**Background**
A builder of automation needs a pneumatic gripper for a six-axis robot. It picks up large rectangular frames, each with a flat panel lying in it, and carries them between stations in a fenced, dry, indoor cell. Frame and panel are only loosely joined, so both must be held. An integrator fits each gripper to one customer's line, and the next customer's frame will differ in size.

**Goals**
- Carry 27 kg at robot accelerations up to 5 m/s².
- Take frames 2,000 x 1,000 mm inside. The rim is 40 mm thick (36 to 70 mm after resetting) and stands 60 to 90 mm above the panel. The panel is flat within 3 mm.
- Accept frames lying up to 5 mm off their taught place.
- Bear on at least half the inside length of each side, because the rim is slim.
- Finish each gripper movement within 1 s.
- Keep hold if air, vacuum or power fails.

**Constraints**
- Nothing may reach under the frame.
- Robot flange: ISO 9409-1-160-6-M10.
- Gripper mass: 95 kg at most.
- Robot flange to panel: 400 mm at most.
- Fully open, it must fit within 2,500 x 1,400 mm in plan.
- Supplies: air at 6 bar, vacuum 0.6 bar below ambient, 24 V DC and DeviceNet. They arrive in two 36 mm conduits, each of which may tug with 50 N.
- Volume: about ten a year.
- Price aim: 30,000 euros, including fitting to the customer's frame.
- The maker is a small special-machine shop with welding, lathes, mills, saws, a press brake and printers. Foundries, moulders, laser cutters, extruders, platers and component dealers are within easy reach.

**Design reasoning**

**A rim that must be found, then held**

The work weighs 27 kg. Lifted at 5 m/s² it pulls with 27 x 14.8 = 400 N, and sideways it pushes with 135 N. How this divides between frame and panel will vary, so the rim grip and the panel grip must each be able to carry all of it.

A rigid frame that just fits inside the rim would be simplest. But the work may lie 5 mm off, so that frame would need 5 mm of play all round and would bear on nothing. I therefore let the inside edges move: one long bar on the far side, two short ones on the near side and one at each end. Drawn in, they leave 34 mm to the long sides and 32 mm to the ends. Spread, they bear on 1,530 and 1,320 mm of the two 2,000 mm sides, and on 560 mm of each 1,000 mm end.

Nine fingers reach over the rim and pull it against the bars. Fourteen suction cups hold the panel, twelve on the bars and two at the centre.

The skeleton is two 1,850 mm beams, 552 mm apart, under a centre plate. Beams and bars are one slotted aluminium profile, 40 x 80, at 2.76 kg/m. Steel tube of 40 x 80 x 3 would weigh 5.4 kg/m, which over 7.67 m adds 20 kg and breaks the mass limit. The profile also suits the price: the next customer's frame needs new saw lengths and hole positions, not a new weldment.

As a harsh check on a beam, I hang a quarter of gripper and work, 27 kg, 680 mm beyond the plate's bolt. That gives 400 N x 0.68 m = 272 Nm. Counting only the top and bottom skins beside the bolt hole, the section modulus is about 3,600 mm³ and the stress 76 N/mm², against a yield of 170 for 6063-T6. Fatigue at the hole has yet to be worked out.

The four M8 bolts through the hollow beams would crush them. Each runs in a steel sleeve, faced 0.3 mm shorter than the beam's measured height. The beam is clamped first, then the sleeve takes the rest.

**Moving the bars**

Each bar stands on guided air cylinders of 20 mm bore and 50 mm stroke, twelve in all. Separate rails and plain cylinders would guide better, but each station would then need a carriage, a mount and alignment. At 6 bar a cylinder pushes 314 mm² x 0.6 = 188 N. Four face four across the frame, and two face two along it.

The guides are the tight spot. A short bar with two clamp units and 6 kg of work comes to about 12.6 kg, or 62 N on each of its two cylinders. At 5 m/s² this becomes 94 N, against a rating of 100 N. Suction must not add to it, so each cup has a rest inside. The cup draws the panel up 5 mm against its own rest, and that force stays within the cup.

Strokes of 100 mm on bars and fingers would cover more frame sizes. Fully open, though, the gripper would be at least 2 x (446 + 100 + 83 + 100) = 1,458 mm wide, over the limit. With 50 mm it is 1,258 mm.

**Reaching over the rim**

A swinging finger is cheap. But with its pad 100 mm below the pivot, the pad would turn about 20 degrees between a 36 and a 70 mm rim. I let the finger slide, so the pad stays parallel. The gap between pad and bar runs from 34 to 84 mm.

With the bars in, an open pad stands at least 10 mm outside a 40 mm rim. Rims over 45 mm need another approach. The bars hang 28 mm lower than the finger tips, so they enter the frame first and spread; then the robot lowers the rest of the way with the bars vented. This costs a robot routine, where the alternative is nine longer cylinders and rails.

A twin-rod cylinder, 2 x 16 mm bore, closes each finger with 2 x (201 - 50) x 0.6 = 181 N. On the lowest rim the pad bears 82.5 mm below the cylinder's line, a moment of 14.9 Nm. Over the 39 mm carriage block this is a pair of 380 N forces, small for a size 15 rail rated at 11.4 kN. The cylinder's own rods shouldn't share that moment, so the drive tab floats between two bushes, 1 mm across and 0.5 mm along.

The hook is 2.5 mm S235 sheet, folded to tapered channels and welded. At the finger's root, 17 mm deep, 181 N x 106.5 mm on about 366 mm³ gives 53 N/mm²; S235 yields at 235, but the weld's fatigue is still to be calculated. Ninety hooks a year don't pay for a casting pattern, while a laser file costs little to change. The base plates carry a tongue, a relief and counterbores, spread over two faces, so they are milled.

**Failing safe**

Each finger has a spring-applied rail clamp that holds 400 N, more than the 181 N grip. Its valve vents when air or power fails. The finger valves have piloted check valves, with a button to bleed them for service. The bar valves vent, so a bar yields to a hand. The four end fingers alone still resist 4 x 181 x 0.6 = 434 N across the frame, against 135 N.

A check valve keeps the vacuum in the ring main of 12 mm pipe. A 1 mm nozzle in each rest limits what an open cup leaks.

**Air past moving parts**

The valve terminal sits on a sheet tray between the beams. Running a tube from it to every cylinder port would fill the centre with tubes, so 14 lines go to two drilled blocks and branch there into 4 mm tubes. Most of these run to the corners in plastic conduits. Every tube to a clamp unit ends in a bow that pays out the bar's stroke. Switch cables run through folded ducts to three input modules.

A welded spacer, 238 mm high, gives the robot's conduits room to turn. With the gripper on edge, 109 kg x 14.8 x 0.25 m = 403 Nm stresses its 127 x 3 tube to about 11 N/mm².

**Building and servicing**

Slot nuts go into the beams first, then centre plate, sleeves and spacer. Trays, modules and valves follow, then the bar cylinders. The bars are dressed on the bench and screwed to the yokes from outside. The hooks go on next, then conduits, air blocks, ring main, tubes and cables. A hook comes off with three rail screws and the coupling screw.

**Check against the brief**

- Payload of 27 kg at 5 m/s²: to be tested. The pads hold 9 x 181 x 0.6 = 977 N and the cups 1,400 N, against 400 N. The bar guides have at most 6% in hand, and I want them proved at full stroke. First the load's overhang beyond the yokes, which that sum omits, must be checked against the maker's load curve; thicker guide rods are the remedy.
- Frame size and rim thickness: met, 2,036 x 1,032 mm over the spread bars for 2,000 x 1,000, and 34 to 84 mm of jaw gap for 36 to 70 mm.
- Rim height: met from 60 to 88 mm (100 - 88 - 5 - 3 = 4 mm free), to be tested above that. If the cups drew the panel up 8 mm, a 90 mm rim would pass only 2 mm under the base plates, and an uneven panel could use that up: 2 - 3 = -1 mm. The rests in the cups are therefore long enough to stop the panel after 5 mm, which leaves 5 - 3 = 2 mm for play and tolerances; if these need more, the base plates must be relieved over the rim. A 60 mm rim gives the pads only 17 mm of height; a panel that bows up takes another 3 mm and leaves 14 mm.
- Panel flatness: to be tested. There are 6.7 mm under the lowest screw heads, so a 3 mm bow leaves 3.7 mm for play and tolerances. The cups draw only 5 mm, and must still seal on a panel bowed by 3 mm.
- Position error of 5 mm: met for the standard rim, with 10 mm; to be tested for rims over 45 mm, where the bars must centre the work before the fingers pass the rim. Opposed bars balance each other and have no hard centre stop, so the switches must confirm their places. If they can't, a centre stop must be added.
- Bearing length: met, 56% at the worst side, against 50%.
- Movement time: to be tested. At the throttled speeds it is 50 / 80 = 0.63 s for bars and 50 / 70 = 0.71 s for fingers.
- Holding on after a failure: to be tested. The rail clamps need 5.5 bar to open, so a sagging 6 bar supply will stop the cycle. The pressure drop to the clamps, and how long the trapped vacuum outlasts its leaks, must be worked out before release.
- Nothing under the frame: met. The finger tips end 43 mm above the panel.
- Flange: met, six M10 screws on a 160 mm circle.
- Mass: to be weighed. I budgeted 72 kg; the pieces add up to about 82 kg, against 95.
- Height: met, 350 mm when the cups touch the panel and 345 mm once they have drawn it up, against 400.
- Plan size: met, 2,262 x 1,258 mm, against 2,500 x 1,400.
- Supplies: met. The 50 N tugs go into a bracket on the centre plate: 2 x 50 N x 138 mm on 274 mm³ gives 50 N/mm², and its sheet yields at about 160.
- Volume: met, with jigs and no moulds or patterns.
- Price: not costed. Stock profile, laser-cut sheet and catalogue cylinders serve it, but quotes and fitting hours must still be added up against 30,000 euros.

design.py (build123d, millimetres) builds the pieces and their assembly, and ends with product, the parts list, where each made piece names the folder of its shop programs. Its other words: bodies: what moves as one, the first standing still; joins: how the copies of a body hold; joints: a tree, each at 0 in the pose drawn; stops: copies that meet at the end of a range; cables: drawn only; order: each copy with the way it comes from, and how far; show: about six seconds of the product at work; stands: false if it is held, hung or bolted down; mounted: what a wall, door or bench holds; part_of: the larger machine; carries: the load of its use; yearly: how many are made in a year; spec: the ratings, loads, sizes and flows of such a product; drives: what moves each axis; tools: tool points with their payload. Part 1 of 4:

FILE: design.py
"""Pneumatic frame gripper: five bars spread inside a frame, nine fingers clamp its rim, fourteen cups hold its panel."""

import math
from collections import defaultdict

from build123d import *


# ---------------------------------------------------------------- sizes
# Slotted profile 40 x 80, slot 8, light series
PROFILE_W, PROFILE_H, PROFILE_R, PROFILE_WALL = 40, 80, 4, 1.7
SLOT_W, LIP, LIP_TIP, CHAMBER, SLOT_DEEP, WEB, CORE_D = 8.1, 4.5, 6.8, 10.5, 12.25, 1.1, 6.8  # inside of the section
FACE = PROFILE_W / 2  # from the middle to a broad face
SLOT_Z = PROFILE_H / 4  # slots and cores above and below the middle
TOP = 100  # top of the frame over the lips of the cups
MID, BOTTOM = TOP - PROFILE_H / 2, TOP - PROFILE_H
BEAM_L, BEAM_Y = 1850, 276
BEAM_IN, BEAM_OUT = BEAM_Y - FACE, BEAM_Y + FACE
FAR_BAR_L, NEAR_BAR_L, END_BAR_L, END_BAR_X = 1530, 660, 560, 948
NEAR_BAR_X = (FAR_BAR_L - NEAR_BAR_L) / 2
CAP_T, PEG_CRUSH, CORE_TAP = 4, 0.045, 18
CLEAR = {4: 4.5, 5: 5.5, 6: 6.6, 8: 9, 10: 11}  # clearance holes
PITCH = {4: 0.7, 5: 0.8, 6: 1, 8: 1.25, 10: 1.5}
BORE = {4: 8, 5: 10, 6: 11, 8: 15}  # counterbores
WASHER = {6: (6.4, 12, 1.6), 8: (8.4, 16, 1.6), 10: (10.5, 20, 2)}  # bore, outside, thickness
COUNTERSINK, DOWEL_TIGHT = 2.24, 0.03  # head of ISO 10642 in diameters; a pressed dowel's hole is reamed this much under
SLOT_NUT_L, SLOT_NUT_W, SLOT_NUT_NECK, SLOT_NUT_DEEP, SLOT_NUT_BALL = 18, 13.5, 1.2, 7, 3  # for slot 8
SLOT_REACH = 11  # no screw goes further into a slot

# Spacer; both ends are ISO 9409-1-160-6-M10
FLANGE_D, FLANGE_T, FLANGE_BORE, BOLT_CIRCLE, PILOT_D, PILOT_H, DOWEL_D = 200, 9, 90, 160, 100, 5, 10
TUBE_D, TUBE_WALL, TUBE_L, SPIGOT_H = 127, 3, 220, 3
PILOT_PLAY, SPIGOT_D = 0.04, TUBE_D - 2 * TUBE_WALL - 0.6
BOLTS = [(BOLT_CIRCLE / 2 * math.cos(math.radians(a)), BOLT_CIRCLE / 2 * math.sin(math.radians(a))) for a in range(0, 360, 60)]
DOWEL_AT, DOWEL_SLOT = (0, -BOLT_CIRCLE / 2), (DOWEL_D + 1, DOWEL_D + 0.02)  # the pilot centres, the dowel only clocks

# Guided cylinder 20 x 50, which moves a bar
# Its guides bear 100 N across the rods. A bar with its rated load puts 62 N on each, and 94 N at the robot's limit of 5 m/s2.
GUIDE_L, GUIDE_W, GUIDE_H, GUIDE_BORE, PISTON_ROD, GUIDE_ROD, GUIDE_RODS_Z = 100, 36, 76, 20, 10, 12, 30
GUIDE_GAP, GUIDE_YOKE, GUIDE_HOLE_Y = 8, 12, 11
BAR_STROKE, BAR_TRAVEL, RIM_T = 50, 33, 40  # the switches are set for a frame of 2000 x 1000 inside with a rim of 40
BAR_PULL, BAR_PUSH, FINGER_PULL, FINGER_PUSH = 141, 188, 181, 241  # newtons of one cylinder at 6 bar
GUIDE_ALL = GUIDE_L + GUIDE_GAP + GUIDE_YOKE
GUIDE_PORTS, GUIDE_PORT_Y, GUIDE_SINK = (24, 48), 9.5, 6.5
GUIDE_THROUGH = [(x, z) for x in (36, 80) for z in (-SLOT_Z, SLOT_Z)]
GUIDE_HOLES = [(y, z) for y in (-GUIDE_HOLE_Y, GUIDE_HOLE_Y) for z in (-SLOT_Z, SLOT_Z)]
GUIDE_REAR_HOLES = [(s * GUIDE_HOLE_Y, -s * SLOT_Z) for s in (-1, 1)]
PIN_D, PIN_CLEAR, PIN_PROUD = 6, 6.1, 16  # a dowel places each cylinder on its beam, in the floor of the lower slot
REAR_PIN_Y, REAR_PIN_DEEP, SIDE_PIN_X, SIDE_PIN_DEEP = -GUIDE_HOLE_Y, 7, 58, 8
CHAMBER_FROM, CHAMBER_TO, GROOVE = 12, 82, 4  # piston room and switch groove of both kinds of cylinder
BAR_PISTON = (CHAMBER_FROM + CHAMBER_TO - BAR_STROKE) / 2
GUIDE_SWITCHES = [(BAR_PISTON, 8), (BAR_PISTON + BAR_TRAVEL, -8)]  # drawn in, and on the rim
ADAPTER_T, ADAPTER_W, ADAPTER_EAR, ADAPTER_SCREW_Y, ADAPTER_SINK, ADAPTER_R = 10, 76, 34, 28, 6.5, 6
ADAPTER_HOLES, ADAPTER_PIN = [(-y, z) for y, z in GUIDE_REAR_HOLES], (-REAR_PIN_Y, -SLOT_Z)
SIDE_BAR_Y = BEAM_OUT + ADAPTER_T + GUIDE_ALL + FACE
GUIDE_INSET = 17  # a side cylinder's middle from the end of its bar
OUTER_GUIDE_X, INNER_GUIDE_X = FAR_BAR_L / 2 - GUIDE_INSET, NEAR_BAR_X - NEAR_BAR_L / 2 + GUIDE_INSET
FAR_BAR_SCREWS = [s * y for s in (-1, 1) for y in (OUTER_GUIDE_X - GUIDE_HOLE_Y, INNER_GUIDE_X + GUIDE_HOLE_Y)]
NEAR_BAR_SCREWS = [s * (NEAR_BAR_L / 2 - GUIDE_INSET - GUIDE_HOLE_Y) for s in (-1, 1)]
ANGLE_LONG, ANGLE_SHORT, ANGLE_T, ANGLE_H, ANGLE_CORE = 60, 30, 5, 72, 13
END_GUIDE_Y = BEAM_OUT + GUIDE_W / 2
ANGLE_YOKE = END_GUIDE_Y + GUIDE_HOLE_Y - END_BAR_L / 2
END_GUIDE_X = END_BAR_X - ANGLE_CORE - GUIDE_ALL
BEAM_PINS = [s * x + REAR_PIN_Y for s in (-1, 1) for x in (INNER_GUIDE_X, OUTER_GUIDE_X)] + [s * (END_GUIDE_X + SIDE_PIN_X) for s in (-1, 1)]

# Clamp unit: u runs outward from the bar's middle, v along the bar beyond its end, heights from its top; finger closed
FINGER_STROKE, SIDE_FINGERS_OUT = 50, 40
ARM_V, TWIN_V = 33, -5
BASE_U, BASE_V, BASE_T, BASE_CHAMFER, BASE_RELIEF = (-74, 38), (-39, 54), 10, 15, 2
BASE_SCREW_V, BASE_SUNK_V = -29, -10  # the second screw lies under the cylinder
TONGUE_W, TONGUE_H, TONGUE_END = 8, 2.5, -1  # in the bar's slot
BASE_SINK = {4: 4.4, 5: 7, 8: 4.6}
TWIN_TAP, RAIL_TAP, CARRIAGE_TAP = 8, 8, 5  # depths of their threads
TWIN_L, TWIN_W, TWIN_H, TWIN_BORE, TWIN_ROD, TWIN_RODS_Z, TWIN_GAP, TWIN_YOKE = 100, 20, 58, 16, 8, 12, 2, 10
TWIN_U, TWIN_PORTS, TWIN_FEET, TWIN_ALL = -58, (9, 85), (13, 86), TWIN_L + TWIN_GAP + TWIN_YOKE
RAIL_L, RAIL_W, RAIL_H, RAIL_WAIST, RAIL_PITCH, RAIL_U, RAIL_FIRST = 185, 15, 15, 11, 60, -124, 42
GUIDE_STACK, CARRIAGE_L, CARRIAGE_BLOCK, CARRIAGE_W, CARRIAGE_GAP, CARRIAGE_HOLES, CARRIAGE_U = 28, 61.4, 39.4, 34, 4.3, 26, -9
RISER_L, RISER_W, RISER_H = 50, 35, 20
LOCK_U, LOCK_L, LOCK_W, LOCK_HOLES, LOCK_PORT_Z = -56, 31, 38, 22, 6
ARM_Z = BASE_T + RISER_H + GUIDE_STACK
STEEL_T, STEEL_R, CHANNEL_W = 2.5, 2.5, 48
STEEL_BEND = STEEL_T + STEEL_R
ARM_L, ARM_TAIL, ARM_HEAD, ARM_NOSE, FINGER_U = 161, 14, 29, 15, 66
FINGER_L, FINGER_ROOT, FINGER_TIP = 115, 17, 11
RAIL_SCREWS = [RAIL_U + RAIL_FIRST + k * RAIL_PITCH for k in range(3)]
JAW_L, JAW_W, JAW_T, PAD_T, JAW_SCREWS = 80, 40, 8, 4, (25, 62)  # screws from the finger's tip
JAW_CLOSED = FINGER_U - JAW_T - PAD_T - FACE  # from the bar to the pad
FINGER_PISTON = (CHAMBER_FROM + CHAMBER_TO - FINGER_STROKE) / 2
TWIN_SWITCHES = [(FINGER_PISTON + RIM_T - JAW_CLOSED, -5.5), (FINGER_PISTON + FINGER_STROKE, 5.5)]  # on the rim, and open; an empty finger runs 6 past the first
TAB_W, TAB_LONG, TAB_SHORT, TAB_HOLE = ARM_V - CHANNEL_W / 2 - TWIN_V + TWIN_W / 2, 24, 14, TWIN_W / 2
# Floating coupling: the tab lies loose between two bushes on the yoke, so that the rail alone guides the finger
BUSH_D, BUSH_FLANGE_D, BUSH_FLANGE_T, BUSH_BORE, FLOAT_ALONG, FLOAT_ACROSS = 8, 16, 2, 5.3, 0.5, 1
BUSH_L, TAB_CLEAR = BUSH_FLANGE_T + (STEEL_T + FLOAT_ALONG) / 2, BUSH_D + 2 * FLOAT_ACROSS
TAB_U = TWIN_U + TWIN_ALL + BUSH_FLANGE_T + FLOAT_ALONG
CARRIAGE_GRID = [(a * CARRIAGE_HOLES / 2, b * CARRIAGE_HOLES / 2) for a in (-1, 1) for b in (-1, 1)]
LOCK_GRID = [(0, s * LOCK_HOLES / 2) for s in (-1, 1)]
BASE_M4 = [(u + a, ARM_V + b) for u, grid in ((CARRIAGE_U, CARRIAGE_GRID), (LOCK_U, LOCK_GRID)) for a, b in grid]
BASE_M5 = [(TWIN_U + x, TWIN_V) for x in TWIN_FEET]

# Suction cups and their brackets
CUP_D, CUP_H, CUP_FOLD, CUP_NECK, CUP_WALL, CUP_POST, CUP_HEX, CUP_HEX_H = 62, 52, 59, 9, 3, 12, 17, 6
G14, G14_PITCH, G14_L, G14_HOLE = 13.16, 1.337, 9.5, 13.5  # G1/4
ALU_T, ALU_R = 3, 3
ALU_BEND = ALU_T + ALU_R
CUP_Z, CUP_REACH, BRACKET_W, BRACKET_H, BRACKET_HOLES = CUP_H + CUP_HEX_H, 44, 50, 38, 28
SIDE_CUPS_X, END_CUPS_Y, CENTRE_CUP = (182, 696), 218, (175, -20)
HANGER_IN, HANGER_WEB, HANGER_SCREW_X = 108, 146, 122  # bracket of a centre cup
CUP_ELBOW_Z, CUP_ELBOW_REACH = 24, 26
CUP_BORE, CUP_DRAW = 6, 5  # each cup draws the panel this far, against a rest inside it, so that its pull doesn't load the bar; more would bring a 90 mm rim up to the base plates
REST_D, REST_H, REST_STEM, REST_STEM_L = CUP_POST, CUP_H - CUP_NECK - CUP_DRAW, CUP_BORE + 0.1, 10
REST_WAY, REST_WAY_L, NOZZLE_D, NOZZLE_Z = 3, 18, 1, -6  # an open cup leaks 9 litres a minute through the nozzle, and the others keep their hold

# Vacuum ring main of 12 mm pipe
PIPE_D, PIPE_WALL, PIPE_Z = 12, 1.5, TOP + 32
POST_W, POST_T, POST_H, POST_FOOT, POSTS_X = 25, 15, 82, 12, (290, 685)
PIPE_CAP_T, PIPE_CAP_H, PIPE_CAP_GAP, PIPE_CAP_HOLES = 12, 36, 0.5, 22
PIPE_Y = BEAM_IN - POST_T
POST_PIPE = PIPE_Z - (MID + SLOT_Z) + POST_FOOT
TEE_D, TEE_ARM, TEE_STOP, COLLAR_T, REDUCER_L = 20, 23, 10, 3, 18
COLLET_D, COLLET_L, COLLET_BITE = 14.4, 8, 0.1
CORNER_TEE_X, CUP_TEES_X, CENTRE_TEE_X, FEED_X = 730, (240, 632), 181, -122
PIPE_STEP = CUP_TEES_X[0] - CENTRE_TEE_X
Y_PIECE_Y, Y_PIECE_RISE = PIPE_STEP - PIPE_Y, 23
KNEE_L, KNEE_OUT, KNEE_ANGLE, KNEE_ROLL, CHECK_L, HOSE_TAIL_L = 47, 18, 45, 35, 44, 36
Y_PLUG_STEM, Y_PLUG_L, Y_PLUG_PITCH = 14, 38, 12
PIPE_SPANS = {
    "Long pipe": CUP_TEES_X[1] - CUP_TEES_X[0],
    "Corner pipe": CORNER_TEE_X - CUP_TEES_X[1],
    "Stub pipe": PIPE_STEP,
    "Feed pipe": CUP_TEES_X[0] + FEED_X,
    "Middle pipe": CENTRE_TEE_X - FEED_X,
    "Cross pipe": 2 * PIPE_Y,
    "Centre cross pipe": PIPE_Y - Y_PIECE_Y,
}
PIPE_L = {name: span - 2 * TEE_STOP for name, span in PIPE_SPANS.items()}

# Conduits for the air tubes
CONDUIT_D, CONDUIT_WALL, CONDUIT_X, CONDUIT_CLIPS_X = 25, 1.5, (200, 685), (252, 620)
TRUNK_D, TRUNK_WALL, TRUNK_X, TRUNK_Y, TRUNK_CLIPS_Y = 40, 2, 122, (-184, -64), (-148, -100)
HOSE_D, SUPPLY_D, BUNDLE_D, TIE_BITE = 20, 10, 18.6, 0.4
CLIP_W, CLIP_FOOT, CLIP_SEAT, SLEEVE_L, SLEEVE_WALL, SLEEVE_BITE = 14, 6.5, 3, 19, 1.2, 0.15
CONDUIT_Y, CONDUIT_Z = BEAM_OUT + CLIP_FOOT + CONDUIT_D / 2, MID - SLOT_Z
HOLDER_X, HOLDER_Y, HOLDER_W, HOLDER_H, HOLDER_FOOT, HOLDER_SCREWS = 118, 158, 116, 170, 36, (24, 80)
HOLDER_T, HOLDER_R = 4, 4
GLAND_D, GLAND_HOLE, GLAND_Z, GLAND_PITCH, GLAND_L, HOLDER_CORNER = 40, 40.5, 138, 56, 34, 30

# Air blocks: one drilled gallery for each working line, with its inlet at one end and its outlets on top. A line is a slice and a port of the valve terminal.
NEAR_LEFT_BAR, NEAR_RIGHT_BAR, END_BARS, SIDE_FINGERS, END_FINGERS, RAIL_CLAMPS, FAR_BAR, VACUUM_BREAK = range(8)
BLOCK_T, GALLERY_D, GALLERY_Z, GALLERY_PITCH, OUTLET_PITCH, PORT_TAP = 15, 4.2, 6.5, 12, 11, 6
FITTING_H, TUBE_IN = {4: 15, 6: 17}, {4: 13, 6: 15}  # by the tube: height of its fitting, and how far it goes in
DISTRIBUTOR, DISTRIBUTOR_AT, DISTRIBUTOR_HOLES = (50, 48), (0, -292), [(s * 15, GALLERY_PITCH) for s in (-1, 1)]
DISTRIBUTOR_LINES = {(k, port): 2 for k in (NEAR_LEFT_BAR, NEAR_RIGHT_BAR) for port in (0, 1)}  # outlets of each
MANIFOLD, MANIFOLD_AT, MANIFOLD_HOLES = (70, 140), (78, 150), [(0, s * 63) for s in (-1, 1)]  # under the centre plate
MANIFOLD_LINES = {(k, port): 5 if k == SIDE_FINGERS or (k, port) == (RAIL_CLAMPS, 0) else 4 for k in (END_BARS, SIDE_FINGERS, END_FINGERS, RAIL_CLAMPS, FAR_BAR) for port in (0, 1)}

# Centre plate
PLATE_W, PLATE_L, PLATE_T, PLATE_CORNER, OPENING_D, OPENING_Y, PLATE_SCREW_X = 300, 640, 12, 3, 75, 188, 120
PLATE_TOP = TOP + PLATE_T
TRUNK_Z = PLATE_TOP + CLIP_FOOT + TRUNK_D / 2
PLATE_CLEAR_M8 = [(a * PLATE_SCREW_X, b * BEAM_Y) for a in (-1, 1) for b in (-1, 1)]
PLATE_PINS, PLATE_PIN_DEEP, SLOT_PIN_D = [(a * 90, b * BEAM_Y) for a in (-1, 1) for b in (-1, 1)], 6, 8  # dowels in the beams' slots square the frame
BEAM_PLATE_T = 8  # the plate's four bolts pass through the beams into tapped steel plates
BEAM_SLEEVE_D, BEAM_SLEEVE_WALL, BEAM_SLEEVE_LEAD, BEAM_SLEEVE_HOLE = 12, 1.5, 0.3, 12.2  # a steel sleeve round each bolt keeps it from crushing the hollow beam
BEAM_SQUEEZE = 0.3  # the sleeve is faced this much under its beam's measured height, so that the beam is still clamped
BEAM_SLEEVE_L = PROFILE_H - BEAM_SQUEEZE
PLATE_SPARE = [(a * 37, b * 118) for a in (-1, 1) for b in (-1, 1)]
HANGER_SCREWS = [(a * HANGER_SCREW_X, CENTRE_CUP[1] + b * BRACKET_HOLES / 2) for a in (-1, 1) for b in (-1, 1)]
HOLDER_HOLES = [(HOLDER_X - HOLDER_SCREWS[0], HOLDER_Y + s * HOLDER_SCREWS[1] / 2) for s in (-1, 1)]
PLATE_TAPPED = {
    4: [(x + a, y + b) for (x, y), holes in ((DISTRIBUTOR_AT, DISTRIBUTOR_HOLES), (MANIFOLD_AT, MANIFOLD_HOLES)) for a, b in holes],
    5: [(TRUNK_X, y) for y in TRUNK_CLIPS_Y],
    6: HANGER_SCREWS + HOLDER_HOLES,
}

# Trays, ducts, corner plates and centre bar
TRAY_X, TRAY_T, TRAY_R, TRAY_LIP, TRAY_RELIEF = (232, 833), 2, 2, 20, 3
TRAY_MID, TRAY_L, TRAY_LIP_L = sum(TRAY_X) / 2, TRAY_X[1] - TRAY_X[0], 2 * BEAM_IN - 8
TRAY_SCREWS = [(x, s * BEAM_Y) for x in (-270, 0, 270) for s in (-1, 1)]
DUCT_L, DUCT_W, DUCT_H, DUCT_FOOT, DUCT_T, DUCT_R = 464, 56, 40, 17, 1.5, 1.5
DUCT_WINDOW, DUCT_WINDOW_Z, STRIP_WALL, STRIP_GRIP = (60, 22), 19, 1.2, 4
DUCT_HOLES = [(a * (DUCT_W / 2 + 10), b * 205) for a in (-1, 1) for b in (-1, 1)]
OUTER_DUCT_X, INNER_DUCT_X = 703, -322
CORNER_T, CORNER_X, CORNER_Y = 5, (775, 830, 922, 960), (258, 300, 466)  # thickness and inner edges
CORNER_SCREWS = [(850, BEAM_Y), (902, BEAM_Y)]
CENTRE_BAR_W, CENTRE_BAR_T, CENTRE_BAR_TIP, TEACH_PIN_Y = 25, 8, -570, -554
CRANK_Y, CRANK_RISE, CRANK_ANGLE, CRANK_R = -345, 90, 45, 45  # its tip passes over the work's rim, as the base plates do

# Valves, modules and sensors
MODULE, MODULE_BUS, MODULE_FEET, FOOT_T = (162, 54, 24), 25, [(7, -20), (7, 20), (155, 0)], 8
MODULE_SOCKETS = [(55 + 27 * k, s * 16) for k in range(4) for s in (-1, 1)]
MODULES = [((-512, 191), -90), ((-512, -137), 90), ((484, -62), 0)]  # bus end and heading: far left, near left, right
PLUG_H, BUS_TEE_Z, BUS_TEE_L, BUS_PLUG_L, SOCKET_DEEP = 42, 60, 60, 95, 10
LEAD_D, BUS_D, BUS_CLIP_Z, ANGLED_PLUG, ANGLED_BEND, TIES_X = 4.5, 8, 6.5, (46, 19), 14, (-640, -408)
VALVES_AT, VALVE_W, VALVE_H, VALVE_BASE, SLICE_W, SLICES = (348, -24), 72, 72, 24, 14, 8
VALVE_ENDS, VALVE_FEET, VALVE_LUGS = (-38, SLICES * SLICE_W + 10), [(a * 26, 112) for a in (-1, 1)], [(a * 38, -44) for a in (-1, 1)]
SLICE_PORTS, SLICE_COLLAR = (16, 34), 2  # ports A and B
SUPPLY_AT, SILENCERS_AT = (-24, 52), ((-2, 44), (20, 54))
NODE_SOCKETS = [(Vector(s * VALVE_W / 2, y, 13), Vector(s, 0, 0)) for s, y in ((1, 36), (1, 80), (-1, 80), (-1, 102))]  # bus out, set-up supply, bus in, coil supply
VACUUM_SWITCH_AT, VACUUM_SWITCH, VACUUM_SWITCH_FEET = (-260, 62), (20, 70, 34), (-18, 18)
ROD_X, ROD_D, ROD_L, SENSOR_Y, SENSOR = -216, 12, 185, -98, (44, 80, 42)
ROD_STUD, ROD_RELIEF, TOMMY_D, TOMMY_Z = SLOT_REACH + WASHER[8][2], (6, 3), 4, 145
CONNECTOR_L, CONNECTOR_Z, CONNECTOR_BARB, COUPLING_X, CONNECTORS_X, MIDDLE_CONNECTORS_X = 46, 7, 0.4, -16, (740, 775, 808, 850), (192, 290)
SENSOR_SOCKET = Vector(SENSOR[0], -SENSOR[1] / 2, 13.5)
SWITCH_L, THROTTLE_Z, THROTTLE_REACH = 26, 10, 17
PENDANT_AT, PENDANT = (492, 196), (325, 104, 46)

# Straight push-in fitting of the rail clamps
PUSH_IN_FITTING_TUBE = 4  # tube outside diameter
PUSH_IN_FITTING_D = 5  # thread diameter, major
PUSH_IN_FITTING_PITCH = 0.8  # thread pitch
PUSH_IN_FITTING_LT = 4  # thread length
PUSH_IN_FITTING_HEX = 10  # width across flats
PUSH_IN_FITTING_HEX_H = 4  # height of the hexagon
PUSH_IN_FITTING_BODY = 9.8  # body diameter
PUSH_IN_FITTING_H = 14.5  # height of the body over the seat
PUSH_IN_FITTING_COLLAR = 2.2  # height of the release collar over the body
PUSH_IN_FITTING_INSERT = 15  # depth that the tube goes in, from the collar's top
PUSH_IN_FITTING_ORIFICE = 2.5  # narrowest bore

UP, DOWN = (Align.CENTER, Align.CENTER, Align.MIN), (Align.CENTER, Align.CENTER, Align.MAX)
AHEAD = (Align.MIN, Align.CENTER, Align.CENTER)


def module_place(k):
    (x, y), heading = MODULES[k]
    return Location((x, y, BOTTOM), (0, 0, heading))


def tray_holes(side):
    """M4 holes for what stands on the left (-1) or right (1) tray, from the tray's middle."""
    ducts = [OUTER_DUCT_X] if side > 0 else [-OUTER_DUCT_X, INNER_DUCT_X]
    spots = [(x + a, b) for x in ducts for a, b in DUCT_HOLES]
    spots += [tuple((module_place(k) * Pos(x, y)).position)[:2] for k in ([2] if side > 0 else [0, 1]) for x, y in MODULE_FEET]
    spots += [(VALVES_AT[0] + x, VALVES_AT[1] + y) for x, y in VALVE_FEET + VALVE_LUGS] if side > 0 else [(VACUUM_SWITCH_AT[0], VACUUM_SWITCH_AT[1] + y) for y in VACUUM_SWITCH_FEET]
    return [(round(x - side * TRAY_MID, 3), round(y, 3)) for x, y in spots]


def galleries(lines):
    """For each line of an air block: the y of its gallery and the x of its outlets."""
    return {line: (((len(lines) - 1) / 2 - row) * GALLERY_PITCH, [(k - (count - 1) / 2) * OUTLET_PITCH for k in range(count)]) for row, (line, count) in enumerate(lines.items())}


# ---------------------------------------------------------------- sketches that several pieces share
def profile_section():
    knee, floor = FACE - CHAMBER - WEB, FACE - SLOT_DEEP - WEB
    half = [(SLOT_W / 2, 0), (SLOT_W / 2, LIP), (LIP_TIP, LIP), (LIP_TIP, PROFILE_WALL), (CHAMBER, PROFILE_WALL), (CHAMBER, knee), (floor, SLOT_DEEP)]
    slot = [(s, FACE - deep) for s, deep in half] + [(-s, FACE - deep) for s, deep in reversed(half)]
    waist, inner = SLOT_Z - CHAMBER - PROFILE_WALL, FACE - PROFILE_WALL
    side = [(floor, -SLOT_DEEP), (FACE - waist - WEB, -waist), (inner, -waist), (inner, waist), (FACE - waist - WEB, waist), (floor, SLOT_DEEP)]
    cell = inner - CHAMBER - PROFILE_WALL
    with BuildSketch() as section:
        RectangleRounded(PROFILE_W, PROFILE_H, PROFILE_R)
        for s in (-1, 1):
            with Locations(*[Location((0, s * SLOT_Z), turn + 90 - 90 * s) for turn in (-90, 0, 90)]):
                Polygon(*reversed(slot), align=None, mode=Mode.SUBTRACT)
        Polygon(*side, *[(-a, -b) for a, b in side], align=None, mode=Mode.SUBTRACT)
        with GridLocations(1, 2 * SLOT_Z, 1, 2):
            Circle(CORE_D / 2, mode=Mode.SUBTRACT)
        with GridLocations(2 * inner - cell, 2 * (SLOT_Z + inner) - cell, 2, 2):
            RectangleRounded(cell, cell, PROFILE_R - PROFILE_WALL, mode=Mode.SUBTRACT)
    return section.sketch


def bent_section(points, thickness, radius):
    """The section of a bent sheet, from the corners of its middle line."""
    with BuildSketch() as section:
        with BuildLine():
            FilletPolyline(*points, radius=radius + thickness / 2)
            offset(amount=thickness / 2, side=Side.BOTH, kind=Kind.INTERSECTION, closed=True)
        make_face()
        for end, before in ((points[0], points[1]), (points[-1], points[-2])):  # square ends
            way = (Vector(end) - Vector(before)).normalized()
            with Locations(Vector(end) + way * thickness):
                Rectangle(2 * thickness, 2 * thickness, mode=Mode.SUBTRACT)
    return section.sketch


def channel_section(width, height):
    a, b = width / 2 - STEEL_T / 2, STEEL_T / 2
    return bent_section([(-a, height), (-a, b), (a, b), (a, height)], STEEL_T, STEEL_R)


def rail_section(play):
    w, n, h = RAIL_W / 2 + play, RAIL_WAIST / 2 + play, RAIL_H + play
    side = [(w, -1 * bool(play)), (w, 7), (n, 8.7), (n, 10.2), (w, 12), (w, h)]
    with BuildSketch() as section:
        Polygon(*[(-a, -b) for a, b in side], *[(a, -b) for a, b in reversed(side)], align=None)
    return section.sketch


def rod(d, start, end):
    """A round solid between two points."""
    run = Vector(end) - Vector(start)
    return Solid.make_cylinder(d / 2, run.length, Plane(start, z_dir=run))


def turned(*outline):
    """A solid of revolution about Z from (radius, height) corners."""
    with BuildPart() as part:
        with BuildSketch(Plane.XZ):
            Polygon(*outline, align=None)
        revolve(axis=Axis.Z)
    return part.part


def hexagon(across, low, high):
    with BuildPart() as part:
        with BuildSketch(Plane.XY.offset(low)):
            RegularPolygon(across / 2, 6, major_radius=False)
        extrude(amount=high - low)
    return part.part


# ---------------------------------------------------------------- frame
def profile(length, yoke_screws=(), bolts=(), pins=(), tapped=False):
    """A profile along Y, sold anodised; +X is its outer face. The heads of the yoke screws lie on the floor of the outer slots."""
    section = profile_section()
    with BuildPart() as bar:
        extrude(Plane.XZ * section, amount=length / 2, both=True)
        for y in yoke_screws:
            with Locations(*[Plane((FACE, y, z), z_dir=(1, 0, 0)) for z in (-SLOT_Z, SLOT_Z)]):
                CounterBoreHole(CLEAR[6] / 2, BORE[6] / 2, LIP + 1)
        for y in bolts:
            with Locations((0, y)):
                Hole(BEAM_SLEEVE_HOLE / 2)
        for y in pins:
            with Locations(Plane((FACE, y, -SLOT_Z), z_dir=(1, 0, 0))):
                Cylinder(PIN_CLEAR / 2, FACE, align=DOWN, mode=Mode.SUBTRACT)
        if tapped:
            with Locations(*[Plane((0, s * length / 2, z), z_dir=(0, s, 0)) for s in (-1, 1) for z in (-SLOT_Z, SLOT_Z)]):
                Cylinder(8 / 2, CORE_TAP, align=DOWN, mode=Mode.SUBTRACT)
    return bar.part


def make_main_beam():
    return profile(BEAM_L, bolts=(-PLATE_SCREW_X, PLATE_SCREW_X), pins=BEAM_PINS)


def make_far_bar():
    return profile(FAR_BAR_L, FAR_BAR_SCREWS)


def make_near_bar():
    return profile(NEAR_BAR_L, NEAR_BAR_SCREWS)


def make_end_bar():
    return profile(END_BAR_L, tapped=True)


def make_centre_plate():
    with BuildPart() as plate:
        with BuildSketch():
            RectangleRounded(PLATE_W, PLATE_L, PLATE_CORNER)
        extrude(amount=-PLATE_T)
        Hole(PILOT_D / 2)
        with GridLocations(1, 2 * OPENING_Y, 1, 2):
            Hole(OPENING_D / 2)
        for d, spots in ((CLEAR[10], BOLTS), (CLEAR[8], PLATE_CLEAR_M8 + PLATE_SPARE), *PLATE_TAPPED.items()):
            with Locations(*spots):
                Hole(d / 2)
        with BuildSketch():
            with Locations(DOWEL_AT):
                SlotOverall(*DOWEL_SLOT, rotation=90)
        extrude(amount=-PLATE_T, mode=Mode.SUBTRACT)
        with Locations(*[(x, y, -PLATE_T) for x, y in PLATE_PINS]):
            r, deep = (SLOT_PIN_D - DOWEL_TIGHT) / 2, PLATE_PIN_DEEP + 1
            add(turned((0, 0), (r, 0), (r, deep), (0, deep + 0.6 * r)), mode=Mode.SUBTRACT)
    return plate.part


def make_beam_plate():
    with BuildPart() as plate:
        Box(PROFILE_W, PROFILE_W, BEAM_PLATE_T, align=DOWN)
        Hole(8 / 2)
    return plate.part


def make_beam_sleeve():
    with BuildPart() as part:
        Cylinder(BEAM_SLEEVE_D / 2, BEAM_SLEEVE_L, align=UP)
        chamfer(part.edges().group_by(Axis.Z)[-1], BEAM_SLEEVE_LEAD)
        Hole(BEAM_SLEEVE_D / 2 - BEAM_SLEEVE_WALL)
    return part.part


def make_spacer_flange():
    """Seat face on z = 0 with the pilot below it; the tube stands on the upper spigot. Seat, pilot and holes are finished after welding."""
    with BuildPart() as flange:
        Cylinder(FLANGE_D / 2, FLANGE_T, align=UP)
        Cylinder((PILOT_D - PILOT_PLAY) / 2, PILOT_H, align=DOWN)
        chamfer(flange.edges().group_by(Axis.Z)[0], 1)
        chamfer(flange.edges().filter_by(GeomType.CIRCLE).group_by(SortBy.RADIUS)[-1], 0.5)
        Cylinder(SPIGOT_D / 2, FLANGE_T + SPIGOT_H, align=UP)
        chamfer(flange.edges().group_by(Axis.Z)[-1], 0.5)
        Hole(FLANGE_BORE / 2)
        with Locations(*BOLTS):
            Hole(CLEAR[10] / 2)
        with Locations(DOWEL_AT):
            Hole((DOWEL_D - DOWEL_TIGHT) / 2)
    return flange.part


def tube(d, wall, length):
    with BuildPart() as part:
        with BuildSketch():
            Circle(d / 2)
            Circle(d / 2 - wall, mode=Mode.SUBTRACT)
        extrude(amount=length)
    return part.part


def make_spacer_tube():
    return tube(TUBE_D, TUBE_WALL, TUBE_L)


def tray(side):
    a, b = TRAY_L / 2 - TRAY_T / 2, TRAY_T / 2
    section = bent_section([(-a, TRAY_LIP), (-a, b), (a, b), (a, TRAY_LIP)], TRAY_T, TRAY_R)
    with BuildPart() as part:
        extrude(Plane.XZ * section, amount=TRAY_LIP_L / 2, both=True)
        Box(TRAY_L - 2 * (TRAY_T + TRAY_R + TRAY_RELIEF), 2 * BEAM_OUT, TRAY_T, align=UP)  # the edges that lie under the beams
        for d, spots in ((CLEAR[6], TRAY_SCREWS), (CLEAR[4], tray_holes(side))):
            with Locations(*spots):
                Hole(d / 2)
    return part.part


def make_left_tray():
    return tray(-1)


def make_right_tray():
    return tray(1)


def make_cable_duct():
    a, b, low, high = DUCT_W / 2 - DUCT_T / 2, DUCT_W / 2 + DUCT_FOOT, DUCT_T / 2, DUCT_H - DUCT_T / 2
    section = bent_section([(-b, low), (-a, low), (-a, high), (a, high), (a, low), (b, low)], DUCT_T, DUCT_R)
    with BuildPart() as duct:
        extrude(Plane.XZ * section, amount=DUCT_L / 2, both=True)
        with BuildSketch(Plane.YZ):
            with Locations((0, DUCT_WINDOW_Z)):
                SlotOverall(*DUCT_WINDOW)
        extrude(amount=-DUCT_W, mode=Mode.SUBTRACT)
        with Locations(*DUCT_HOLES):
            Hole(CLEAR[4] / 2)
    return duct.part


def corner_outline():
    """From the first of its screws."""
    (x0, x1, x2, x3), (y0, y1, y2), (x, y) = CORNER_X, CORNER_Y, CORNER_SCREWS[0]
    with BuildSketch() as outline:
        Polygon(*[(a - x, b - y) for a, b in ((x0, y1), (x1, y1), (x1, y0), (x2, y0), (x2, y1), (x3, y1), (x3, y2), (x0, y2))], align=None)
        fillet(outline.vertices(), 2)
        with Locations(*[(a - x, b - y) for a, b in CORNER_SCREWS]):
            Circle(CLEAR[6] / 2, mode=Mode.SUBTRACT)
    return outline.sketch


def make_corner_plate():
    outline = corner_outline()
    with BuildPart() as plate:
        extrude(outline, amount=CORNER_T / 2, both=True)
    return plate.part


def make_centre_bar():
    """Carries the pin by which the robot's tool frame is taught."""
    low, run = -CENTRE_BAR_T / 2, CRANK_RISE / math.tan(math.radians(CRANK_ANGLE))
    line = [(BEAM_OUT, low), (CRANK_Y, low), (CRANK_Y - run, low + CRANK_RISE), (CENTRE_BAR_TIP, low + CRANK_RISE)]
    section = bent_section(line, CENTRE_BAR_T, CRANK_R - CENTRE_BAR_T / 2)
    with BuildPart() as bar:
        extrude(Plane.YZ * section, amount=CENTRE_BAR_W / 2, both=True)
        with Locations(*[Plane((0, y, -CENTRE_BAR_T), z_dir=(0, 0, -1)) for y in (-BEAM_Y, BEAM_Y)]):
            CounterSinkHole(CLEAR[6] / 2, COUNTERSINK * 6 / 2, counter_sink_angle=90)
        with Locations((0, TEACH_PIN_Y)):
            Hole((SLOT_PIN_D - DOWEL_TIGHT) / 2)
    return bar.part


# ---------------------------------------------------------------- mounts of the bar cylinders
def adapter_outline():
    a, b, top = GUIDE_W / 2, ADAPTER_W / 2, GUIDE_H / 2
    with BuildSketch() as outline:
        Polygon((-a, -top), (a, -top), (a, top - ADAPTER_EAR), (b, top - ADAPTER_EAR), (b, top), (-b, top), (-b, top - ADAPTER_EAR), (-a, top - ADAPTER_EAR), align=None)
        fillet(outline.vertices(), ADAPTER_R)
    return outline.sketch


def make_cylinder_adapter():
    """The face on z = 0 lies on the beam."""
    outline = adapter_outline()
    with BuildPart() as adapter:
        extrude(outline, amount=-ADAPTER_T)
        with Locations(*ADAPTER_HOLES):
            CounterBoreHole(CLEAR[6] / 2, BORE[6] / 2, ADAPTER_SINK)
        with Locations((-ADAPTER_SCREW_Y, SLOT_Z), (ADAPTER_SCREW_Y, SLOT_Z)):
            Hole(CLEAR[8] / 2)
        with Locations(ADAPTER_PIN):
            Hole((PIN_D - DOWEL_TIGHT) / 2)
    return adapter.part


def make_end_angle():
    with BuildPart() as angle:
        with BuildSketch():
            Rectangle(ANGLE_SHORT, ANGLE_T, align=Align.MIN)
            Rectangle(ANGLE_T, ANGLE_LONG, align=Align.MIN)
        extrude(amount=ANGLE_H / 2, both=True)
        for z in (-SLOT_Z, SLOT_Z):
            add(rod(CLEAR[8], (ANGLE_CORE, 0, z), (ANGLE_CORE, ANGLE_T, z)), mode=Mode.SUBTRACT)
            add(rod(CLEAR[6], (0, ANGLE_YOKE, z), (ANGLE_T, ANGLE_YOKE, z)), mode=Mode.SUBTRACT)
    return angle.part


# ---------------------------------------------------------------- clamp unit
def base_outline(hand):
    (u0, u1), (v0, v1), c = BASE_U, BASE_V, BASE_CHAMFER
    corners = [(u0 + c, v0), (u1 - c, v0), (u1, v0 + c), (u1, v1), (u0, v1), (u0, v0 + c)]
    with BuildSketch() as outline:
        Polygon(*[(u, hand * v) for u, v in corners][::hand], align=None)
    return outline.sketch


def base_plate(hand):
    outline = base_outline(hand)
    under = lambda spots: [Plane((u, hand * v, 0), z_dir=(0, 0, -1)) for u, v in spots]
    with BuildPart() as base:
        extrude(outline, amount=BASE_T)
        with Locations((-FACE, 0)):  # clears the beam that it slides over
            Box(-BASE_U[0], 4 * BASE_V[1], BASE_RELIEF, align=(Align.MAX, Align.CENTER, Align.MIN), mode=Mode.SUBTRACT)
        for d, spots in ((4, BASE_M4), (5, BASE_M5)):
            with Locations(*under(spots)):
                CounterBoreHole(CLEAR[d] / 2, BORE[d] / 2, BASE_SINK[d])
        with Locations((0, hand * (BASE_V[0] + TONGUE_END) / 2)):
            Box(TONGUE_W, TONGUE_END - BASE_V[0], TONGUE_H, align=DOWN)
        with Locations((0, hand * BASE_SCREW_V)):
            Hole(CLEAR[8] / 2)
        with Locations((0, hand * BASE_SUNK_V, BASE_T)):
            CounterBoreHole(CLEAR[8] / 2, BORE[8] / 2, BASE_SINK[8])
    return base.part


def make_left_base_plate():
    return base_plate(1)


def make_right_base_plate():
    return base_plate(-1)


def riser(length, holes):
    with BuildPart() as part:
        Box(length, RISER_W, RISER_H, align=UP)
        with Locations(*holes):
            Hole(CLEAR[4] / 2)
    return part.part


def make_riser():
    return riser(RISER_L, CARRIAGE_GRID)


def make_clamp_riser():
    return riser(LOCK_L, LOCK_GRID)


def make_coupling_bush():
    """The back of its flange lies on z = 0; two meet inside the drive tab."""
    return turned((BUSH_BORE / 2, 0), (BUSH_FLANGE_D / 2, 0), (BUSH_FLANGE_D / 2, BUSH_FLANGE_T), (BUSH_D / 2, BUSH_FLANGE_T), (BUSH_D / 2, BUSH_L), (BUSH_BORE / 2, BUSH_L))


ARM_FLANGE = [(-ARM_L, STEEL_BEND), (FINGER_ROOT, STEEL_BEND), (FINGER_ROOT, ARM_NOSE), (STEEL_BEND, ARM_HEAD), (-ARM_L, ARM_TAIL)]
FINGER_FLANGE = [(0, STEEL_BEND), (FINGER_L, STEEL_BEND), (FINGER_L, FINGER_ROOT), (0, FINGER_TIP)]


def tapered_channel(start, end, flange, holes):
    """A channel along X with its web on z = 0 and both flanges cut to an outline of (x, height)."""
    section = channel_section(CHANNEL_W, STEEL_BEND + 1)
    with BuildPart() as channel:
        extrude(Plane.YZ.offset(start) * section, amount=end - start, dir=(1, 0, 0))
        with BuildSketch(Plane.XZ.offset(CHANNEL_W / 2 - STEEL_T), Plane.XZ.offset(-CHANNEL_W / 2)):
            Polygon(*flange, align=None)
        extrude(amount=STEEL_T)
        with Locations(*[(x, 0) for x in holes]):
            Hole(CLEAR[5] / 2)
    return channel.part


def make_arm():
    return tapered_channel(-ARM_L, 0, ARM_FLANGE, [u - FINGER_U for u in RAIL_SCREWS])


def make_finger():
    return tapered_channel(0, FINGER_L, FINGER_FLANGE, JAW_SCREWS)


def make_drive_tab():
    """Web on z = 0; the long edges of its two gussets, at x = TAB_W, are welded to arm and finger."""
    section = channel_section(TWIN_H, TAB_LONG)
    with BuildPart() as tab:
        extrude(Plane.YZ * section, amount=TAB_W, dir=(1, 0, 0))
        with BuildSketch(Plane.XZ):
            Polygon((0, TAB_SHORT), (TAB_W, TAB_LONG), (0, TAB_LONG), align=None)
        extrude(amount=TWIN_H, both=True, mode=Mode.SUBTRACT)
        with Locations((TAB_HOLE, 0)):
            Hole(TAB_CLEAR / 2)
    return tab.part


def make_jaw_strip():
    with BuildPart() as strip:
        Box(JAW_L, JAW_W, JAW_T, align=(Align.MIN, Align.CENTER, Align.MAX))
        with Locations(*[(x, 0) for x in JAW_SCREWS]):
            Hole(5 / 2)
    return strip.part


def pad_outline():
    with BuildSketch() as outline:
        RectangleRounded(JAW_L, JAW_W, 3)
    return outline.sketch


def make_jaw_pad():
    outline = pad_outline()
    with BuildPart() as pad:
        extrude(outline, amount=PAD_T)
    return pad.part


# ---------------------------------------------------------------- brackets, posts, pipes and conduits
def round_end(part_height):
    """What a round end about the origin takes off a bracket that points along +X."""
    with BuildPart() as waste:
        Box(BRACKET_W, BRACKET_W + 2, part_height, align=(Align.MIN, Align.CENTER, Align.MIN))
        Cylinder(BRACKET_W / 2, part_height, align=UP, mode=Mode.SUBTRACT)
    return waste.part


def make_cup_bracket():
    """The cup's hexagon seats on z = 0 at the origin."""
    back, waste = ALU_T / 2 - CUP_REACH, round_end(ALU_T)
    section = bent_section([(back, BRACKET_H), (back, ALU_T / 2), (BRACKET_W / 2 + 1, ALU_T / 2)], ALU_T, ALU_R)
    with BuildPart() as bracket:
        extrude(Plane.XZ * section, amount=BRACKET_W / 2, both=True)
        add(waste, mode=Mode.SUBTRACT)
        Hole(G14_HOLE / 2)
        with Locations(*[Plane((back, s * BRACKET_HOLES / 2, MID + SLOT_Z - CUP_Z), z_dir=(1, 0, 0)) for s in (-1, 1)]):
            Hole(CLEAR[6] / 2)
    return bracket.part


def make_cup_hanger():
    web, high, waste = HANGER_WEB - ALU_T / 2 - CENTRE_CUP[0], TOP - CUP_Z - ALU_T / 2, round_end(ALU_T)
    section = bent_section([(HANGER_IN - CENTRE_CUP[0], high), (web, high), (web, ALU_T / 2), (BRACKET_W / 2 + 1, ALU_T / 2)], ALU_T, ALU_R)
    with BuildPart() as hanger:
        extrude(Plane.XZ * section, amount=BRACKET_W / 2, both=True)
        add(waste, mode=Mode.SUBTRACT)
        Hole(G14_HOLE / 2)
        with Locations(*[(HANGER_SCREW_X - CENTRE_CUP[0], s * BRACKET_HOLES / 2) for s in (-1, 1)]):
            Hole(CLEAR[6] / 2)
    return hanger.part


def make_panel_rest():
    """Its shoulder lies on z = 0, under the cup's fitting; the cup's air passes its nozzle."""
    r, stem = REST_D / 2, REST_STEM / 2
    with BuildPart() as rest:
        add(turned((0, -REST_H), (r - 1, -REST_H), (r, 1 - REST_H), (r, 0), (stem, 0), (stem, REST_STEM_L - 0.5), (stem - 0.5, REST_STEM_L), (0, REST_STEM_L)))
        with Locations((0, 0, REST_STEM_L)):
            Cylinder(REST_WAY / 2, REST_WAY_L, align=DOWN, mode=Mode.SUBTRACT)
        with Locations(Plane((r, 0, NOZZLE_Z), z_dir=(1, 0, 0))):
            Cylinder(NOZZLE_D / 2, r, align=DOWN, mode=Mode.SUBTRACT)
    return rest.part


def air_block(size, lines, screws):
    """It stands on z = 0. Each gallery is tapped M5 at both ends, like its outlets."""
    (a, b), rows = size, galleries(lines).values()
    with BuildPart() as block:
        Box(a, b, BLOCK_T, align=UP)
        with Locations(*[Plane((s * a / 2, y, GALLERY_Z), z_dir=(s, 0, 0)) for y, _ in rows for s in (-1, 1)]):
            CounterBoreHole(GALLERY_D / 2, 5 / 2, PORT_TAP)
        with Locations(*[(x, y, BLOCK_T) for y, outlets in rows for x in outlets]):
            CounterBoreHole(GALLERY_D / 2, 5 / 2, PORT_TAP, depth=BLOCK_T - GALLERY_Z)
        with Locations(*screws):
            Hole(CLEAR[4] / 2)
    return block.part


def make_distributor():
    return air_block(DISTRIBUTOR, DISTRIBUTOR_LINES, DISTRIBUTOR_HOLES)


def make_manifold():
    return air_block(MANIFOLD, MANIFOLD_LINES, MANIFOLD_HOLES)


def make_conduit_holder():
    section = bent_section([(-HOLDER_FOOT, HOLDER_T / 2), (-HOLDER_T / 2, HOLDER_T / 2), (-HOLDER_T / 2, HOLDER_H)], HOLDER_T, HOLDER_R)
    with BuildPart() as holder:
        extrude(Plane.XZ * section, amount=HOLDER_W / 2, both=True)
        fillet(holder.edges().filter_by(Axis.X).group_by(Axis.Z)[-1], HOLDER_CORNER)
        with Locations(*[Plane((0, s * GLAND_PITCH / 2, GLAND_Z), z_dir=(1, 0, 0)) for s in (-1, 1)]):
            Hole(GLAND_HOLE / 2)
        with Locations(*[(x - HOLDER_X, y - HOLDER_Y) for x, y in HOLDER_HOLES]):
            Hole(CLEAR[6] / 2)
    return holder.part


def make_pipe_post():
    """The pipe runs along X through the origin, half sunk in the face z = 0."""
    with BuildPart() as post:
        with Locations((0, -POST_PIPE)):
            Box(POST_W, POST_H, POST_T, align=(Align.CENTER, Align.MIN, Align.MAX))
        Cylinder(PIPE_D / 2, POST_W, rotation=(0, 90, 0), mode=Mode.SUBTRACT)
        with GridLocations(1, PIPE_CAP_HOLES, 1, 2):
            Hole(4 / 2)
        with Locations((0, POST_FOOT - POST_PIPE)):
            Hole(CLEAR[6] / 2)
    return post.part


def make_pipe_cap():
    """It stands off the post, so that its screws squeeze the pipe."""
    with BuildPart() as cap:
        Box(POST_W, PIPE_CAP_H, PIPE_CAP_T, align=DOWN)
        with Locations((0, 0, PIPE_CAP_GAP)):
            Cylinder(PIPE_D / 2, POST_W, rotation=(0, 90, 0), mode=Mode.SUBTRACT)
        with GridLocations(1, PIPE_CAP_HOLES, 1, 2):
            Hole(CLEAR[4] / 2)
    return cap.part


def make_long_pipe():
    return tube(PIPE_D, PIPE_WALL, PIPE_L["Long pipe"])


def make_corner_pipe():
    return tube(PIPE_D, PIPE_WALL, PIPE_L["Corner pipe"])


def make_stub_pipe():
    return tube(PIPE_D, PIPE_WALL, PIPE_L["Stub pipe"])


def make_feed_pipe():
    return tube(PIPE_D, PIPE_WALL, PIPE_L["Feed pipe"])


def make_middle_pipe():
    return tube(PIPE_D, PIPE_WALL, PIPE_L["Middle pipe"])


def make_cross_pipe():
    return tube(PIPE_D, PIPE_WALL, PIPE_L["Cross pipe"])


def make_centre_cross_pipe():
    return tube(PIPE_D, PIPE_WALL, PIPE_L["Centre cross pipe"])


def make_long_conduit():
    return tube(CONDUIT_D, CONDUIT_WALL, CONDUIT_X[1] - CONDUIT_X[0])


def make_short_conduit():
    return tube(TRUNK_D, TRUNK_WALL, TRUNK_Y[1] - TRUNK_Y[0])


def make_sensor_rod():
    """Its shoulder on z = 0 bears on a washer, its M8 stud goes into a slot nut; a tommy bar tightens it."""
    with BuildPart() as part:
        Cylinder(ROD_D / 2, ROD_L, align=UP)
        Cylinder(8 / 2, ROD_STUD, align=DOWN)
        chamfer(part.edges().group_by(Axis.Z)[0], 0.8)
        with BuildSketch(Plane.XY):  # thread relief
            Circle(8 / 2)
            Circle(ROD_RELIEF[0] / 2, mode=Mode.SUBTRACT)
        extrude(amount=-ROD_RELIEF[1], mode=Mode.SUBTRACT)
        with Locations(Plane((0, 0, TOMMY_Z), z_dir=(1, 0, 0))):
            Hole(TOMMY_D / 2)
    return part.part

# ---------------------------------------------------------------- bought: cylinders and guides
def make_guided_cylinder():
    """Rear face on x = 0."""
    with BuildPart() as body:
        Box(GUIDE_L, GUIDE_W, GUIDE_H, align=AHEAD)
        chamfer(body.edges().filter_by(Axis.X), 1.5)
        with Locations(*[(0, s * (GUIDE_W - GROOVE) / 2, z) for s in (-1, 1) for _, z in GUIDE_SWITCHES]):
            Box(GUIDE_L, GROOVE, GROOVE, align=AHEAD, mode=Mode.SUBTRACT)
        with Locations(*[(0, s * 14, GUIDE_H / 2) for s in (-1, 1)]):
            Box(GUIDE_L, 2, 3, align=AHEAD, mode=Mode.SUBTRACT)
        ways = [rod(GUIDE_BORE, (CHAMBER_FROM, 0, 0), (CHAMBER_TO, 0, 0)), rod(GUIDE_BORE - 2, (CHAMBER_FROM - 5, 0, 0), (CHAMBER_TO + 5, 0, 0))]
        ways += [rod(PISTON_ROD, (CHAMBER_TO, 0, 0), (GUIDE_L, 0, 0))] + [rod(GUIDE_ROD, (0, 0, z), (GUIDE_L, 0, z)) for z in (-GUIDE_RODS_Z, GUIDE_RODS_Z)]
        for x, end in zip(GUIDE_PORTS, (CHAMBER_FROM - 3, CHAMBER_TO + 3)):
            y, top = GUIDE_PORT_Y, GUIDE_H / 2
            ways += [rod(5, (x, y, top), (x, y, top - 5.5)), rod(2.5, (x, y, top), (x, y, 11)), rod(2.4, (end, y - 1, 15), (end, y - 1, 0))]
            ways += [Solid.make_box(abs(end - x) + 3, 3, 3, Plane((min(x, end) - 1.5, y - 2, 12)))]
        ways += [rod(CLEAR[6], (x, -GUIDE_W, z), (x, GUIDE_W, z)) for x, z in GUIDE_THROUGH]
        ways += [rod(6, (0, y, z), (12, y, z)) for y, z in GUIDE_REAR_HOLES] + [rod(PIN_CLEAR, (0, REAR_PIN_Y, -SLOT_Z), (REAR_PIN_DEEP, REAR_PIN_Y, -SLOT_Z))]
        for s in (-1, 1):
            ways += [rod(BORE[6], (x, s * GUIDE_W / 2, z), (x, s * (GUIDE_W / 2 - GUIDE_SINK), z)) for x, z in GUIDE_THROUGH]
            ways += [rod(PIN_D - DOWEL_TIGHT, (SIDE_PIN_X, s * GUIDE_W / 2, -SLOT_Z), (SIDE_PIN_X, s * (GUIDE_W / 2 - SIDE_PIN_DEEP), -SLOT_Z))]
        add(ways, mode=Mode.SUBTRACT)
    return body.part


def make_guided_yoke():
    front = GUIDE_L + GUIDE_GAP
    with BuildPart() as yoke:
        with Locations((front, 0, 0)):
            Box(GUIDE_YOKE, GUIDE_W - 2, GUIDE_H - 2, align=AHEAD)
        chamfer(yoke.edges().filter_by(Axis.X), 1)
        add([rod(PISTON_ROD - 0.1, (CHAMBER_FROM, 0, 0), (front, 0, 0))] + [rod(GUIDE_ROD - 0.1, (2, 0, z), (front, 0, z)) for z in (-GUIDE_RODS_Z, GUIDE_RODS_Z)])
        add(rod(GUIDE_BORE - 0.1, (CHAMBER_FROM, 0, 0), (CHAMBER_TO - BAR_STROKE, 0, 0)))
        add([rod(6, (front, y, z), (GUIDE_ALL, y, z)) for y, z in GUIDE_HOLES], mode=Mode.SUBTRACT)
    return yoke.part


def make_twin_cylinder():
    """Rear face on x = 0, standing on z = 0."""
    with BuildPart() as body:
        Box(TWIN_L, TWIN_W, TWIN_H, align=(Align.MIN, Align.CENTER, Align.MIN))
        chamfer(body.edges().filter_by(Axis.X), 0.8)
        with Locations(*[(0, y, TWIN_H - GROOVE / 2) for _, y in TWIN_SWITCHES]):
            Box(TWIN_L, GROOVE, GROOVE, align=AHEAD, mode=Mode.SUBTRACT)
        ways = []
        for z in (TWIN_H / 2 - TWIN_RODS_Z, TWIN_H / 2 + TWIN_RODS_Z):
            ways += [rod(TWIN_BORE, (CHAMBER_FROM, 0, z), (CHAMBER_TO, 0, z)), rod(TWIN_BORE - 3, (CHAMBER_FROM - 5, 0, z), (CHAMBER_TO + 5, 0, z)), rod(TWIN_ROD, (CHAMBER_TO, 0, z), (TWIN_L, 0, z))]
        for x in TWIN_PORTS:
            ways += [rod(5, (x, 0, TWIN_H), (x, 0, TWIN_H - 5.5)), rod(2.5, (x, 0, TWIN_H), (x, 0, TWIN_H / 2 - TWIN_RODS_Z))]
        ways += [rod(5, (x, 0, 0), (x, 0, TWIN_TAP)) for x in TWIN_FEET]
        add(ways, mode=Mode.SUBTRACT)
    return body.part


def make_twin_yoke():
    front = TWIN_L + TWIN_GAP
    with BuildPart() as yoke:
        with Locations((front, 0, TWIN_H / 2)):
            Box(TWIN_YOKE, TWIN_W - 2, TWIN_H - 2, align=AHEAD)
        for z in (TWIN_H / 2 - TWIN_RODS_Z, TWIN_H / 2 + TWIN_RODS_Z):
            add([rod(TWIN_ROD - 0.1, (CHAMBER_FROM, 0, z), (front, 0, z)), rod(TWIN_BORE - 0.1, (CHAMBER_FROM, 0, z), (CHAMBER_TO - FINGER_STROKE, 0, z))])
        add(rod(5, (front + 1, 0, TWIN_H / 2), (TWIN_ALL, 0, TWIN_H / 2)), mode=Mode.SUBTRACT)
    return yoke.part


def make_rail():
    """Size 15, tapped from its seat, which lies on z = 0; it hangs under the arm."""
    section = rail_section(0)
    with BuildPart() as rail:
        extrude(Plane.YZ * section, amount=RAIL_L, dir=(1, 0, 0))
        with Locations(*[(u - RAIL_U, 0) for u in RAIL_SCREWS]):
            Cylinder(5 / 2, RAIL_TAP, align=DOWN, mode=Mode.SUBTRACT)
    return rail.part


def make_carriage():
    section = rail_section(0.05)
    with BuildPart() as carriage:
        with Locations((0, 0, -GUIDE_STACK)):
            Box(CARRIAGE_BLOCK, CARRIAGE_W, GUIDE_STACK - CARRIAGE_GAP, align=UP)
        with Locations((0, 0, -CARRIAGE_GAP)):  # end caps
            Box(CARRIAGE_L, CARRIAGE_W - 1, GUIDE_STACK - CARRIAGE_GAP - 1, align=DOWN)
        extrude(Plane.YZ * section, amount=CARRIAGE_L, both=True, mode=Mode.SUBTRACT)
        with Locations(*[(a, b, -GUIDE_STACK) for a, b in CARRIAGE_GRID]):
            Cylinder(4 / 2, CARRIAGE_TAP, align=UP, mode=Mode.SUBTRACT)
    return carriage.part


def make_rail_clamp():
    """A spring closes it on the rail and air opens it."""
    section, low = rail_section(0.2), -GUIDE_STACK
    with BuildPart() as clamp:
        with Locations((0, 0, low)):
            Box(LOCK_L, LOCK_W, GUIDE_STACK - CARRIAGE_GAP, align=UP)
        chamfer(clamp.edges().filter_by(Axis.Z), 1.5)
        extrude(Plane.YZ * section, amount=LOCK_L, both=True, mode=Mode.SUBTRACT)
        add([rod(4, (x, y, low), (x, y, low + CARRIAGE_TAP)) for x, y in LOCK_GRID], mode=Mode.SUBTRACT)
        add(rod(5, (-LOCK_L / 2, 0, low + LOCK_PORT_Z), (6 - LOCK_L / 2, 0, low + LOCK_PORT_Z)), mode=Mode.SUBTRACT)
    return clamp.part


def make_cylinder_switch():
    with BuildPart() as switch:
        Box(SWITCH_L, GROOVE, GROOVE)
    return switch.part


# ---------------------------------------------------------------- bought: air and vacuum parts
def elbow(thread, thread_l, across, body_d, axis_z, reach, tube_d, screw=0):
    """Seat on z = 0, the tube goes in from +X. thread_l < 0: a female thread in the hexagon."""
    hex_h, way = 4 if thread_l > 0 else 2 - thread_l, min(tube_d - 1.5, 6)
    with BuildPart() as part:
        add([hexagon(across, 0, hex_h), rod(body_d + 1, (0, 0, hex_h), (0, 0, axis_z + body_d / 2 + 0.5)), rod(body_d, (0, 0, axis_z), (reach, 0, axis_z))])
        if screw:
            add(rod(5, (0, 0, axis_z), (0, 0, axis_z + body_d / 2 + screw)))
        add(rod(thread, (0, 0, 0), (0, 0, -thread_l)), mode=Mode.ADD if thread_l > 0 else Mode.SUBTRACT)
        add([rod(way, (0, 0, -abs(thread_l)), (0, 0, axis_z + way / 2)), rod(way - 0.2, (0, 0, axis_z), (reach, 0, axis_z)), rod(tube_d + 0.2, (body_d / 2 + 1, 0, axis_z), (reach, 0, axis_z))], mode=Mode.SUBTRACT)
    return part.part


def make_throttle_elbow():
    return elbow(5, 4, 8, 8.5, THROTTLE_Z, THROTTLE_REACH, 4, screw=2.5)


def make_cup_elbow():
    return elbow(G14, -G14_L, CUP_HEX, 15, CUP_ELBOW_Z, CUP_ELBOW_REACH, 8)


def make_supply_elbow():
    return elbow(G14, G14_L, CUP_HEX, 17, 18, 28, 10)


def make_push_in_fitting_body():
    up, down = (Align.CENTER, Align.CENTER, Align.MIN), (Align.CENTER, Align.CENTER, Align.MAX)
    with BuildPart() as body:
        Cylinder(PUSH_IN_FITTING_BODY / 2, PUSH_IN_FITTING_H, align=up)
        chamfer(body.faces().sort_by(Axis.Z)[-1].edges(), 0.6)
        with BuildSketch():
            RegularPolygon(PUSH_IN_FITTING_HEX / 2, 6, major_radius=False)
        extrude(amount=PUSH_IN_FITTING_HEX_H)
        Cylinder(PUSH_IN_FITTING_D / 2, PUSH_IN_FITTING_LT, align=down)
        chamfer(body.faces().sort_by(Axis.Z)[0].edges(), PUSH_IN_FITTING_PITCH * 0.6)
        Cylinder(PUSH_IN_FITTING_ORIFICE / 2, 2 * PUSH_IN_FITTING_H + 2 * PUSH_IN_FITTING_LT, mode=Mode.SUBTRACT)
        with Locations((0, 0, PUSH_IN_FITTING_H)):
            Cylinder(PUSH_IN_FITTING_TUBE / 2 + 0.1, PUSH_IN_FITTING_INSERT - PUSH_IN_FITTING_COLLAR, align=down, mode=Mode.SUBTRACT)  # the tube stops here
            Cylinder(PUSH_IN_FITTING_TUBE / 2 + 1, 6, align=down, mode=Mode.SUBTRACT)  # room for the collar's sleeve
    return body.part
